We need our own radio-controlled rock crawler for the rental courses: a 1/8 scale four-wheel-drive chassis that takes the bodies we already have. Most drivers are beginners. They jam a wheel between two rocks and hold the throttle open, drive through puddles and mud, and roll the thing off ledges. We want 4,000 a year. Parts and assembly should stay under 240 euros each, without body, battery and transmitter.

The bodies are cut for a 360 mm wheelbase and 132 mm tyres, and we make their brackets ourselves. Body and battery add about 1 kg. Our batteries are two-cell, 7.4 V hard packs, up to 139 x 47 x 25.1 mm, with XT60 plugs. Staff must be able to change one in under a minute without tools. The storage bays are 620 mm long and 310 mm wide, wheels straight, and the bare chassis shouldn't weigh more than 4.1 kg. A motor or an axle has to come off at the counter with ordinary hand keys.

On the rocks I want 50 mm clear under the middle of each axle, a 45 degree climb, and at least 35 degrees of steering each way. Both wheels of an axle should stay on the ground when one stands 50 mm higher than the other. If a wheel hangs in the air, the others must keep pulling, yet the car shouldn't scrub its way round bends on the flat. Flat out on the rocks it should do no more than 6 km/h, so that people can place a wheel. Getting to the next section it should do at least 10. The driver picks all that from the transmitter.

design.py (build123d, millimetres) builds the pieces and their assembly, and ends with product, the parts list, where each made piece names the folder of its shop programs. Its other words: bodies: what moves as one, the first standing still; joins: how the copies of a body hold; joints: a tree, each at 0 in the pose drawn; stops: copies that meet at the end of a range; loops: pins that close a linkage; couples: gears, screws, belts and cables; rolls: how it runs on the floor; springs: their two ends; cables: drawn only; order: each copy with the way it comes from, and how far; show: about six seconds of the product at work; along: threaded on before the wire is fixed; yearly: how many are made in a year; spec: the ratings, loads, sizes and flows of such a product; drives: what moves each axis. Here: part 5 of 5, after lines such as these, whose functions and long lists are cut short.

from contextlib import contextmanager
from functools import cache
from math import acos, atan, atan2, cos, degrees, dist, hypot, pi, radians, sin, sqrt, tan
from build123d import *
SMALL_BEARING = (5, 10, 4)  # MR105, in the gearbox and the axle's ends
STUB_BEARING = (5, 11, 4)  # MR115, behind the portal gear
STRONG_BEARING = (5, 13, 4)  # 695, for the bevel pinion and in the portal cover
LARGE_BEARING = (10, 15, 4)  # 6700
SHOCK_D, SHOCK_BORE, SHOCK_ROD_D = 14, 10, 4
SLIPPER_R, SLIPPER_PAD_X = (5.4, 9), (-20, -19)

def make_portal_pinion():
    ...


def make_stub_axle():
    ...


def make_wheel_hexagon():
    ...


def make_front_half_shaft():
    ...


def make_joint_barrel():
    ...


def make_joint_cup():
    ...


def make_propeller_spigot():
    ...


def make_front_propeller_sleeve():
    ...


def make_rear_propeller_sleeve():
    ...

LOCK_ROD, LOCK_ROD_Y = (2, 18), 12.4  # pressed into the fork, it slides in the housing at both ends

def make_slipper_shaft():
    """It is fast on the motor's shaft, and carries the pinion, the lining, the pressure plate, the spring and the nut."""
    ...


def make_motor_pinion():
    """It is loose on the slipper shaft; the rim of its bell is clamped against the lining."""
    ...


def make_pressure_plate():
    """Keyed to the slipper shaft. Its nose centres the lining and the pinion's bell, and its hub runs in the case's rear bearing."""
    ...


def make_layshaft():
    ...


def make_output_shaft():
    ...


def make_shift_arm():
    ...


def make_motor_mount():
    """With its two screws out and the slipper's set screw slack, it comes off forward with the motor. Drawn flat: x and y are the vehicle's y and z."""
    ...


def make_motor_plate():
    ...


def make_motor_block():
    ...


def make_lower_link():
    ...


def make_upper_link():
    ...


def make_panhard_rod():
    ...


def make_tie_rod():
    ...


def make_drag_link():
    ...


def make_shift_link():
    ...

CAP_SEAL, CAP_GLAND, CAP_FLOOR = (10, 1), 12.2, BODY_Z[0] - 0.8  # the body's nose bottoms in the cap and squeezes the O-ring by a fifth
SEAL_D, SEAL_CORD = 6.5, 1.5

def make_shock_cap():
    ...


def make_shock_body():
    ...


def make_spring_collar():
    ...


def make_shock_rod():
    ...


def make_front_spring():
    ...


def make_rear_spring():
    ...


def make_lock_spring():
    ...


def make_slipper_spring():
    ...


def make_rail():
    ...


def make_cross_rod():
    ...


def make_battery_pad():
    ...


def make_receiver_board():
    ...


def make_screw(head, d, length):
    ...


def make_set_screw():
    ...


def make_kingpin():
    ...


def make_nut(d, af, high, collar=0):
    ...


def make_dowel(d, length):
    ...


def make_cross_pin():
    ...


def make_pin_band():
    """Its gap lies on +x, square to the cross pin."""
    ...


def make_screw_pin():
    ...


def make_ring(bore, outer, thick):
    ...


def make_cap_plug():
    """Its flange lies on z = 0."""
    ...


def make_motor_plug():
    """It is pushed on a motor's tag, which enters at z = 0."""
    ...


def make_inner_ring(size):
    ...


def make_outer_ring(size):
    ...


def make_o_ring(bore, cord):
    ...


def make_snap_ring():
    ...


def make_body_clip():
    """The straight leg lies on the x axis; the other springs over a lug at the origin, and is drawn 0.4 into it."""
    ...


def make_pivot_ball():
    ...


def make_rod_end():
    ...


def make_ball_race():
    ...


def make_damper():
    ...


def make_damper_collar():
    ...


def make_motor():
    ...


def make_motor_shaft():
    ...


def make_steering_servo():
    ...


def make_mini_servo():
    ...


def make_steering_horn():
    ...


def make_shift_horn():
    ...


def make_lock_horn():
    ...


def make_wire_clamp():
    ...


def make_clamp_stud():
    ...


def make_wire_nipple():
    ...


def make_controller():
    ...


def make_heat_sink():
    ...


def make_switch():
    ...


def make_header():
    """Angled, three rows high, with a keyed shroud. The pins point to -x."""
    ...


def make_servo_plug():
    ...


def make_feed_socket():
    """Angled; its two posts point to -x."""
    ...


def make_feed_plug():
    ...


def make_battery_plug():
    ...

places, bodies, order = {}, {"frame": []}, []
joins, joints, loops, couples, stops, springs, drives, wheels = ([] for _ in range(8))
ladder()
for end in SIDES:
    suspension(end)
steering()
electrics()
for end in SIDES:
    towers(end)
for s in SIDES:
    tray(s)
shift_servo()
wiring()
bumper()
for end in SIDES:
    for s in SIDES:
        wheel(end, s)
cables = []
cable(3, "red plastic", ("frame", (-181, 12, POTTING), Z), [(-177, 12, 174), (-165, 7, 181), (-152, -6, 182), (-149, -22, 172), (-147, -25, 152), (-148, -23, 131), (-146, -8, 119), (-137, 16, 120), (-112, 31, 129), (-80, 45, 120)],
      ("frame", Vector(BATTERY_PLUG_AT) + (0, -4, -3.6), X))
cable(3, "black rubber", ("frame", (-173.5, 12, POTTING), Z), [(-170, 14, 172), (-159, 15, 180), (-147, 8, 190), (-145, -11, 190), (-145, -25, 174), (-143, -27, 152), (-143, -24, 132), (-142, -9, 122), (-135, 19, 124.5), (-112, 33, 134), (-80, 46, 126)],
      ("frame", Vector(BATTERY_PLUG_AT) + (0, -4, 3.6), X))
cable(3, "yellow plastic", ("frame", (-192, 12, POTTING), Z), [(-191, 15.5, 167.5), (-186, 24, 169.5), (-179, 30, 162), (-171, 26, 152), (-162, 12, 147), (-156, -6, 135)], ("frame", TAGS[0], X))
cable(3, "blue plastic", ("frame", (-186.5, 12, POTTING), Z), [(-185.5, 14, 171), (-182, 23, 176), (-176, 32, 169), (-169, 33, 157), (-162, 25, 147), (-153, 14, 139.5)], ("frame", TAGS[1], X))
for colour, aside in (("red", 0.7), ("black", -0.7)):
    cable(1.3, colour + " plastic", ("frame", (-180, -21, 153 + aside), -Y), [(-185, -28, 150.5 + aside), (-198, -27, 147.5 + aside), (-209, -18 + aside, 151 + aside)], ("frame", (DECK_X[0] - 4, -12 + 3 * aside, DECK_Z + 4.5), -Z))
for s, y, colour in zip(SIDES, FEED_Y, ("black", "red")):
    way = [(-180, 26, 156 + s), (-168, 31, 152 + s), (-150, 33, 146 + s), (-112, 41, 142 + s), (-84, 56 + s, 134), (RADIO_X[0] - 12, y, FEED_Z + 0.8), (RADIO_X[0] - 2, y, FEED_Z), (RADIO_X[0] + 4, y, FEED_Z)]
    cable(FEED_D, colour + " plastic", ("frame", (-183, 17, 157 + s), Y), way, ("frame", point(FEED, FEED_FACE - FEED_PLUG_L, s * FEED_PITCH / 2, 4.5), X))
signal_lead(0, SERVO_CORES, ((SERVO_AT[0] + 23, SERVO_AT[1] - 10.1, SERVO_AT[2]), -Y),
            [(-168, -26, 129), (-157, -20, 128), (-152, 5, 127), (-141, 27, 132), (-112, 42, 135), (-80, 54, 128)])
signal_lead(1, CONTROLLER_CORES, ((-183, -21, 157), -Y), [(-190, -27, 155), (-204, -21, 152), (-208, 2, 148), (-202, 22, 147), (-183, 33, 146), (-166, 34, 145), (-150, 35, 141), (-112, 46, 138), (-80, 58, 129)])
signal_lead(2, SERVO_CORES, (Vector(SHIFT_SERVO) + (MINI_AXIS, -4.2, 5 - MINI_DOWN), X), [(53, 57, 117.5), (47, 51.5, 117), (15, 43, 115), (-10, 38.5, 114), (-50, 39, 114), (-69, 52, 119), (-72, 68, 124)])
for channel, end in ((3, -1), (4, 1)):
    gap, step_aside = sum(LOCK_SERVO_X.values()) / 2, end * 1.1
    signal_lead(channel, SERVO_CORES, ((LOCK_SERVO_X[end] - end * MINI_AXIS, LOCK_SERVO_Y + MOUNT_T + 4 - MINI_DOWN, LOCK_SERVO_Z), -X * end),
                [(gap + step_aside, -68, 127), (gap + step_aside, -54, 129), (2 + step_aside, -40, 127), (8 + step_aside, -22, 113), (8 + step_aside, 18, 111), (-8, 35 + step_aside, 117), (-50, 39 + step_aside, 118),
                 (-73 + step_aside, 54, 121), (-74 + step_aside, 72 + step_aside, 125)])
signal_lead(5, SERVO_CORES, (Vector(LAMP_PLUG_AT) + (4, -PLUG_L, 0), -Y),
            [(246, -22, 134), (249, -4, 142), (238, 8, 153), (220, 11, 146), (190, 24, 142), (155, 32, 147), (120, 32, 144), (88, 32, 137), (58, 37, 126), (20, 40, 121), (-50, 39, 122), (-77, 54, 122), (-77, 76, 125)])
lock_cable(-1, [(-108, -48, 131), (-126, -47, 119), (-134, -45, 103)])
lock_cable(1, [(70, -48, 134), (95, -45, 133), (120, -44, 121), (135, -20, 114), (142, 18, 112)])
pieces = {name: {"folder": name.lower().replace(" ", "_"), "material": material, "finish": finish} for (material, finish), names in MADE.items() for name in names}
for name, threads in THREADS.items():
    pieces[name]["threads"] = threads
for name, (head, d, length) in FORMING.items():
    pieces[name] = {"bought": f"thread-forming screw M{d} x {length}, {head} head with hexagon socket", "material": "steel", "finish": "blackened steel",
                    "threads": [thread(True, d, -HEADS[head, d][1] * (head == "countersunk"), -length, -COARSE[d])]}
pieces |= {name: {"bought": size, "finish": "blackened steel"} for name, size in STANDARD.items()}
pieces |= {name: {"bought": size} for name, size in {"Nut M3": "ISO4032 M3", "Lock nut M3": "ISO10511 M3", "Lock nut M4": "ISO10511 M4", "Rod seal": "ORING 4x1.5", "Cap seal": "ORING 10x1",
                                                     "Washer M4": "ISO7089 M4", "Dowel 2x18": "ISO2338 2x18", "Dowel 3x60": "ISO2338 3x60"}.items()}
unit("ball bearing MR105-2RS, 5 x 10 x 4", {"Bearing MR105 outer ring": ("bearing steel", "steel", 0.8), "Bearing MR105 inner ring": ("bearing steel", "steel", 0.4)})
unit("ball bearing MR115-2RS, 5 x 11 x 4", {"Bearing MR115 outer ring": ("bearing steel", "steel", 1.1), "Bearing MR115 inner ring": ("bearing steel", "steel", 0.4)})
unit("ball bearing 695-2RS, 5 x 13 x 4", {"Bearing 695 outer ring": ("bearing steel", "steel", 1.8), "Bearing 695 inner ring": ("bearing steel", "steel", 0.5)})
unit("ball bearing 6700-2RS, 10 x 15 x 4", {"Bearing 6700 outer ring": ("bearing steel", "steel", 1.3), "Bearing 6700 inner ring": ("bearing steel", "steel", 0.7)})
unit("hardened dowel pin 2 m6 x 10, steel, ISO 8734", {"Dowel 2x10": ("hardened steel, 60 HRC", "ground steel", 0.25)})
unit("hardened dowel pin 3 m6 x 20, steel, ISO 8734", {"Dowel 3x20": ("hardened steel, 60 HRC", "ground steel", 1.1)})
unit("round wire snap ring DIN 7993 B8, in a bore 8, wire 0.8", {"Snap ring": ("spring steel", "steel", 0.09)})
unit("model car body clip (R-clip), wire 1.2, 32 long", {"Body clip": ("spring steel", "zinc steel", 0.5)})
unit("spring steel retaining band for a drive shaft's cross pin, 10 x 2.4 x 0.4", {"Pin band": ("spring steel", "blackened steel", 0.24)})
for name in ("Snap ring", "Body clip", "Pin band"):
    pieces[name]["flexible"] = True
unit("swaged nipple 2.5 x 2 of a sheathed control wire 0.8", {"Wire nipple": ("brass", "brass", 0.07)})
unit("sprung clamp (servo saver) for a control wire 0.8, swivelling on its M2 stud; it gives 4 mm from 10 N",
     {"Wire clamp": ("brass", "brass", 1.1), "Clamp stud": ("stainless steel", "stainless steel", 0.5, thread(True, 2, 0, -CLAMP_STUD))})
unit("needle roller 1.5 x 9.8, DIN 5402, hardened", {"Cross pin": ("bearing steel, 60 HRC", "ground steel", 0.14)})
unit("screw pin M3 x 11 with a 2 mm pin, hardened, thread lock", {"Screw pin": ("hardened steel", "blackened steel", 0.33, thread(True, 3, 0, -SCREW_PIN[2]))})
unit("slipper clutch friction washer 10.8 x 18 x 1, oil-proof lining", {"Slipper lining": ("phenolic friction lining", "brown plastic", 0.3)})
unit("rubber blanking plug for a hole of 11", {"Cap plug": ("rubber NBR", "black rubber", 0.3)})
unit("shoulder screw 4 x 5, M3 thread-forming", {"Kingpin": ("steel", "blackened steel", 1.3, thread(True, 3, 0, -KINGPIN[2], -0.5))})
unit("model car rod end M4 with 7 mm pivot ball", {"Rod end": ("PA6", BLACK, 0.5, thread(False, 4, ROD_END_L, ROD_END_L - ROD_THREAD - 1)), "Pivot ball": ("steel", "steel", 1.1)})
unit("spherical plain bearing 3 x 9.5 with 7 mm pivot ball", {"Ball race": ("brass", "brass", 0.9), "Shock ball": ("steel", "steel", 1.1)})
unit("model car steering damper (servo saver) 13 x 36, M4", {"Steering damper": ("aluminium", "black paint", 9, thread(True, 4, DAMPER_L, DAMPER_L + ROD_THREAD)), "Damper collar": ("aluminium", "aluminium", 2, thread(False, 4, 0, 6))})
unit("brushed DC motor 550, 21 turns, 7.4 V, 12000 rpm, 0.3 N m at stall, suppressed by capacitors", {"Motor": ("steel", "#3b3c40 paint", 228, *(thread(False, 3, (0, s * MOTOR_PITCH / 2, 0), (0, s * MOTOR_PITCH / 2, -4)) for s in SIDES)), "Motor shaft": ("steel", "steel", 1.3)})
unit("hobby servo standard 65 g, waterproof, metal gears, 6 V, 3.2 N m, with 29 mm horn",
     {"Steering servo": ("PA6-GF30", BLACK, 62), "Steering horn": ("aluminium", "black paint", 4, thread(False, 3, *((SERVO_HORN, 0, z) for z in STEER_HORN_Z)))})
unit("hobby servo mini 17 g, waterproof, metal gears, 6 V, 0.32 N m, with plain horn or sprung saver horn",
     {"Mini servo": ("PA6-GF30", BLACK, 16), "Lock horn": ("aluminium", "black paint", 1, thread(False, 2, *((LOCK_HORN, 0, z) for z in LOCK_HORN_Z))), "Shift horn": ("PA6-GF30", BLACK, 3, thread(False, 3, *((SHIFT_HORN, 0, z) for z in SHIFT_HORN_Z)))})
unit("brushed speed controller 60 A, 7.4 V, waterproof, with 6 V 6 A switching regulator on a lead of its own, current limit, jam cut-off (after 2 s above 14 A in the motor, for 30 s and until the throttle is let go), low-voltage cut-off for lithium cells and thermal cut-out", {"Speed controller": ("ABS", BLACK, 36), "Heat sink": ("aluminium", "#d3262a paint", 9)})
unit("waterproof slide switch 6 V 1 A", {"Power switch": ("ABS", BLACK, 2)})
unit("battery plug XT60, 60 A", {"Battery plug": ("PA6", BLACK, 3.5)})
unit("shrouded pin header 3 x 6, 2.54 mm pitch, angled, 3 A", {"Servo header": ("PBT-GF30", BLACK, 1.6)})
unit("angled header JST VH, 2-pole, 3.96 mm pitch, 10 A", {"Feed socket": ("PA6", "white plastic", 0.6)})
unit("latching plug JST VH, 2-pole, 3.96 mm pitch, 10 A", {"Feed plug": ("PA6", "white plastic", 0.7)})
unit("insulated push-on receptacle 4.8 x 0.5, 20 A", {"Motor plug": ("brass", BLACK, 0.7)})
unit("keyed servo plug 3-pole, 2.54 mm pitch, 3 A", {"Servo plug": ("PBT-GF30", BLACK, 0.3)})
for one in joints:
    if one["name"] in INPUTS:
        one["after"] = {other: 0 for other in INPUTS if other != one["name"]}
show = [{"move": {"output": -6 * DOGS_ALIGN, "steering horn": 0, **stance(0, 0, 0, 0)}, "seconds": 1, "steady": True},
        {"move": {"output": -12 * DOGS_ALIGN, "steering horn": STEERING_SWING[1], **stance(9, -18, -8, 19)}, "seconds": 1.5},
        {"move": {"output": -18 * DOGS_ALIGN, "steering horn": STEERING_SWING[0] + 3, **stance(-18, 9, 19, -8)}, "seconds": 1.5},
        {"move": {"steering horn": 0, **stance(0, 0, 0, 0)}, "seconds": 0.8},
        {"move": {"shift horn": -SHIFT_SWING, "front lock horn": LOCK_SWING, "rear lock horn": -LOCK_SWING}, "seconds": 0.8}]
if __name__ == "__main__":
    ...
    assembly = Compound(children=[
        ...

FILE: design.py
        *[at * make_motor_pinion() for at in places["Motor pinion"]],  # Motor pinion
        *[at * make_layshaft() for at in places["Layshaft"]],  # Layshaft
        *[at * make_portal_pinion() for at in places["Portal pinion"]],  # Portal pinion
        *[at * make_stub_axle() for at in places["Stub axle"]],  # Stub axle
        *[at * make_front_half_shaft() for at in places["Front half shaft"]],  # Front half shaft
        *[at * make_joint_barrel() for at in places["Joint barrel"]],  # Joint barrel
        *[at * make_joint_cup() for at in places["Joint cup"]],  # Joint cup
        *[at * make_propeller_spigot() for at in places["Propeller spigot"]],  # Propeller spigot
        *[at * make_front_propeller_sleeve() for at in places["Front propeller sleeve"]],  # Front propeller sleeve
        *[at * make_rear_propeller_sleeve() for at in places["Rear propeller sleeve"]],  # Rear propeller sleeve
        *[at * make_output_shaft() for at in places["Output shaft"]],  # Output shaft
        *[at * make_lower_link() for at in places["Lower link"]],  # Lower link
        *[at * make_upper_link() for at in places["Upper link"]],  # Upper link
        *[at * make_panhard_rod() for at in places["Panhard rod"]],  # Panhard rod
        *[at * make_tie_rod() for at in places["Tie rod"]],  # Tie rod
        *[at * make_drag_link() for at in places["Drag link"]],  # Drag link
        *[at * make_shift_link() for at in places["Shift link"]],  # Shift link
        *[at * make_shock_rod() for at in places["Shock rod"]],  # Shock rod
        *[at * make_cross_rod() for at in places["Cross rod"]],  # Cross rod
        *[at * make_shock_cap() for at in places["Shock cap"]],  # Shock cap
        *[at * make_rail() for at in places["Rail"]],  # Rail
        *[at * make_shock_body() for at in places["Shock body"]],  # Shock body
        *[at * make_spring_collar() for at in places["Spring collar"]],  # Spring collar
        *[at * make_motor_plate() for at in places["Motor plate"]],  # Motor plate
        *[at * make_wheel_hexagon() for at in places["Wheel hexagon"]],  # Wheel hexagon
        *[at * make_motor_block() for at in places["Motor block"]],  # Motor block
        *[at * make_shift_arm() for at in places["Shift arm"]],  # Shift arm
        *[at * make_front_spring() for at in places["Front spring"]],  # Front spring
        *[at * make_rear_spring() for at in places["Rear spring"]],  # Rear spring
        *[at * make_lock_spring() for at in places["Lock spring"]],  # Lock spring
        *[at * make_slipper_spring() for at in places["Slipper spring"]],  # Slipper spring
        *[at * make_slipper_shaft() for at in places["Slipper shaft"]],  # Slipper shaft
        *[at * make_pressure_plate() for at in places["Pressure plate"]],  # Pressure plate
        *[at * make_motor_mount() for at in places["Motor mount"]],  # Motor mount
        *[at * make_battery_pad() for at in places["Battery pad"]],  # Battery pad
        *[at * make_receiver_board() for at in places["Receiver board"]],  # Receiver board
        *[at * make_screw("cap", 2, 6) for at in places["Forming screw M2x6"]],  # Forming screw M2x6
        *[at * make_screw("cap", 2, 8) for at in places["Forming screw M2x8"]],  # Forming screw M2x8
        *[at * make_screw("cap", 2, 12) for at in places["Forming screw M2x12"]],  # Forming screw M2x12
        *[at * make_screw("cap", 2.5, 12) for at in places["Forming screw M2.5x12"]],  # Forming screw M2.5x12
        *[at * make_screw("cap", 3, 10) for at in places["Forming cap screw M3x10"]],  # Forming cap screw M3x10
        *[at * make_screw("countersunk", 3, 10) for at in places["Countersunk screw M3x10"]],  # Countersunk screw M3x10
        *[at * make_screw("button", 3, 8) for at in places["Forming screw M3x8"]],  # Forming screw M3x8
        *[at * make_screw("button", 3, 10) for at in places["Forming screw M3x10"]],  # Forming screw M3x10
        *[at * make_screw("button", 3, 14) for at in places["Forming screw M3x14"]],  # Forming screw M3x14
        *[at * make_screw("button", 3, 16) for at in places["Forming screw M3x16"]],  # Forming screw M3x16
        *[at * make_screw("button", 3, 18) for at in places["Forming screw M3x18"]],  # Forming screw M3x18
        *[at * make_screw("button", 3, 20) for at in places["Forming screw M3x20"]],  # Forming screw M3x20
        *[at * make_screw("button", 3, 22) for at in places["Forming screw M3x22"]],  # Forming screw M3x22
        *[at * make_screw("button", 3, 25) for at in places["Forming screw M3x25"]],  # Forming screw M3x25
        *[at * make_screw("cap", 2, 8) for at in places["Cap screw M2x8"]],  # Cap screw M2x8
        *[at * make_screw("cap", 2.5, 8) for at in places["Cap screw M2.5x8"]],  # Cap screw M2.5x8
        *[at * make_screw("cap", 2.5, 12) for at in places["Cap screw M2.5x12"]],  # Cap screw M2.5x12
        *[at * make_screw("countersunk", 3, 6) for at in places["Countersunk screw M3x6"]],  # Countersunk screw M3x6
        *[at * make_set_screw() for at in places["Set screw M3x3"]],  # Set screw M3x3
        *[at * make_screw("button", 3, 6) for at in places["Button screw M3x6"]],  # Button screw M3x6
        *[at * make_screw("button", 3, 10) for at in places["Button screw M3x10"]],  # Button screw M3x10
        *[at * make_screw("button", 3, 12) for at in places["Button screw M3x12"]],  # Button screw M3x12
        *[at * make_screw("button", 3, 16) for at in places["Button screw M3x16"]],  # Button screw M3x16
        *[at * make_screw("button", 3, 25) for at in places["Button screw M3x25"]],  # Button screw M3x25
        *[at * make_nut(3, 5.5, 2.4) for at in places["Nut M3"]],  # Nut M3
        *[at * make_nut(3, 5.5, 2.4, 1.6) for at in places["Lock nut M3"]],  # Lock nut M3
        *[at * make_nut(4, 7, 3.2, 1.8) for at in places["Lock nut M4"]],  # Lock nut M4
        *[at * make_o_ring(SHOCK_ROD_D, SEAL_CORD) for at in places["Rod seal"]],  # Rod seal
        *[at * make_o_ring(*CAP_SEAL) for at in places["Cap seal"]],  # Cap seal
        *[at * make_dowel(*LOCK_ROD) for at in places["Dowel 2x18"]],  # Dowel 2x18
        *[at * make_dowel(3, 60) for at in places["Dowel 3x60"]],  # Dowel 3x60
        *[at * make_outer_ring(SMALL_BEARING) for at in places["Bearing MR105 outer ring"]],  # Bearing MR105 outer ring
        *[at * make_inner_ring(SMALL_BEARING) for at in places["Bearing MR105 inner ring"]],  # Bearing MR105 inner ring
        *[at * make_outer_ring(STUB_BEARING) for at in places["Bearing MR115 outer ring"]],  # Bearing MR115 outer ring
        *[at * make_inner_ring(STUB_BEARING) for at in places["Bearing MR115 inner ring"]],  # Bearing MR115 inner ring
        *[at * make_outer_ring(STRONG_BEARING) for at in places["Bearing 695 outer ring"]],  # Bearing 695 outer ring
        *[at * make_inner_ring(STRONG_BEARING) for at in places["Bearing 695 inner ring"]],  # Bearing 695 inner ring
        *[at * make_outer_ring(LARGE_BEARING) for at in places["Bearing 6700 outer ring"]],  # Bearing 6700 outer ring
        *[at * make_inner_ring(LARGE_BEARING) for at in places["Bearing 6700 inner ring"]],  # Bearing 6700 inner ring
        *[at * make_dowel(2, 10) for at in places["Dowel 2x10"]],  # Dowel 2x10
        *[at * make_dowel(3, 20) for at in places["Dowel 3x20"]],  # Dowel 3x20
        *[at * make_snap_ring() for at in places["Snap ring"]],  # Snap ring
        *[at * make_body_clip() for at in places["Body clip"]],  # Body clip
        *[at * make_wire_nipple() for at in places["Wire nipple"]],  # Wire nipple
        *[at * make_wire_clamp() for at in places["Wire clamp"]],  # Wire clamp
        *[at * make_clamp_stud() for at in places["Clamp stud"]],  # Clamp stud
        *[at * make_cross_pin() for at in places["Cross pin"]],  # Cross pin
        *[at * make_pin_band() for at in places["Pin band"]],  # Pin band
        *[at * make_screw_pin() for at in places["Screw pin"]],  # Screw pin
        *[at * make_ring(2 * SLIPPER_R[0], 2 * SLIPPER_R[1], SLIPPER_PAD_X[1] - SLIPPER_PAD_X[0]) for at in places["Slipper lining"]],  # Slipper lining
        *[at * make_ring(4.3, 9, 0.8) for at in places["Washer M4"]],  # Washer M4
        *[at * make_cap_plug() for at in places["Cap plug"]],  # Cap plug
        *[at * make_motor_plug() for at in places["Motor plug"]],  # Motor plug
        *[at * make_feed_socket() for at in places["Feed socket"]],  # Feed socket
        *[at * make_feed_plug() for at in places["Feed plug"]],  # Feed plug
        *[at * make_kingpin() for at in places["Kingpin"]],  # Kingpin
        *[at * make_rod_end() for at in places["Rod end"]],  # Rod end
        *[at * make_pivot_ball() for at in places["Pivot ball"]],  # Pivot ball
        *[at * make_ball_race() for at in places["Ball race"]],  # Ball race
        *[at * make_pivot_ball() for at in places["Shock ball"]],  # Shock ball
        *[at * make_damper() for at in places["Steering damper"]],  # Steering damper
        *[at * make_damper_collar() for at in places["Damper collar"]],  # Damper collar
        *[at * make_motor() for at in places["Motor"]],  # Motor
        *[at * make_motor_shaft() for at in places["Motor shaft"]],  # Motor shaft
        *[at * make_steering_servo() for at in places["Steering servo"]],  # Steering servo
        *[at * make_steering_horn() for at in places["Steering horn"]],  # Steering horn
        *[at * make_mini_servo() for at in places["Mini servo"]],  # Mini servo
        *[at * make_lock_horn() for at in places["Lock horn"]],  # Lock horn
        *[at * make_shift_horn() for at in places["Shift horn"]],  # Shift horn
        *[at * make_controller() for at in places["Speed controller"]],  # Speed controller
        *[at * make_heat_sink() for at in places["Heat sink"]],  # Heat sink
        *[at * make_switch() for at in places["Power switch"]],  # Power switch
        *[at * make_battery_plug() for at in places["Battery plug"]],  # Battery plug
        *[at * make_header() for at in places["Servo header"]],  # Servo header
        *[at * make_servo_plug() for at in places["Servo plug"]],  # Servo plug
    ])

product = {
    "name": "RC rock crawler chassis, 1/8 scale, four-wheel drive",
    "yearly": 4000,
    "pieces": pieces,
    "bodies": bodies,
    "joins": joins,
    "joints": joints,
    "stops": stops,
    "loops": loops,
    "couples": couples,
    "springs": springs,
    "cables": cables,
    "drives": drives,
    "rolls": {"along": [-1, 0, 0], "wheels": wheels, "driven_by": "rear left wheel"},
    "order": order,
    "show": show,
    "spec": {"grams": 3650, "volts": 7.4, "use": "outdoor"},
}
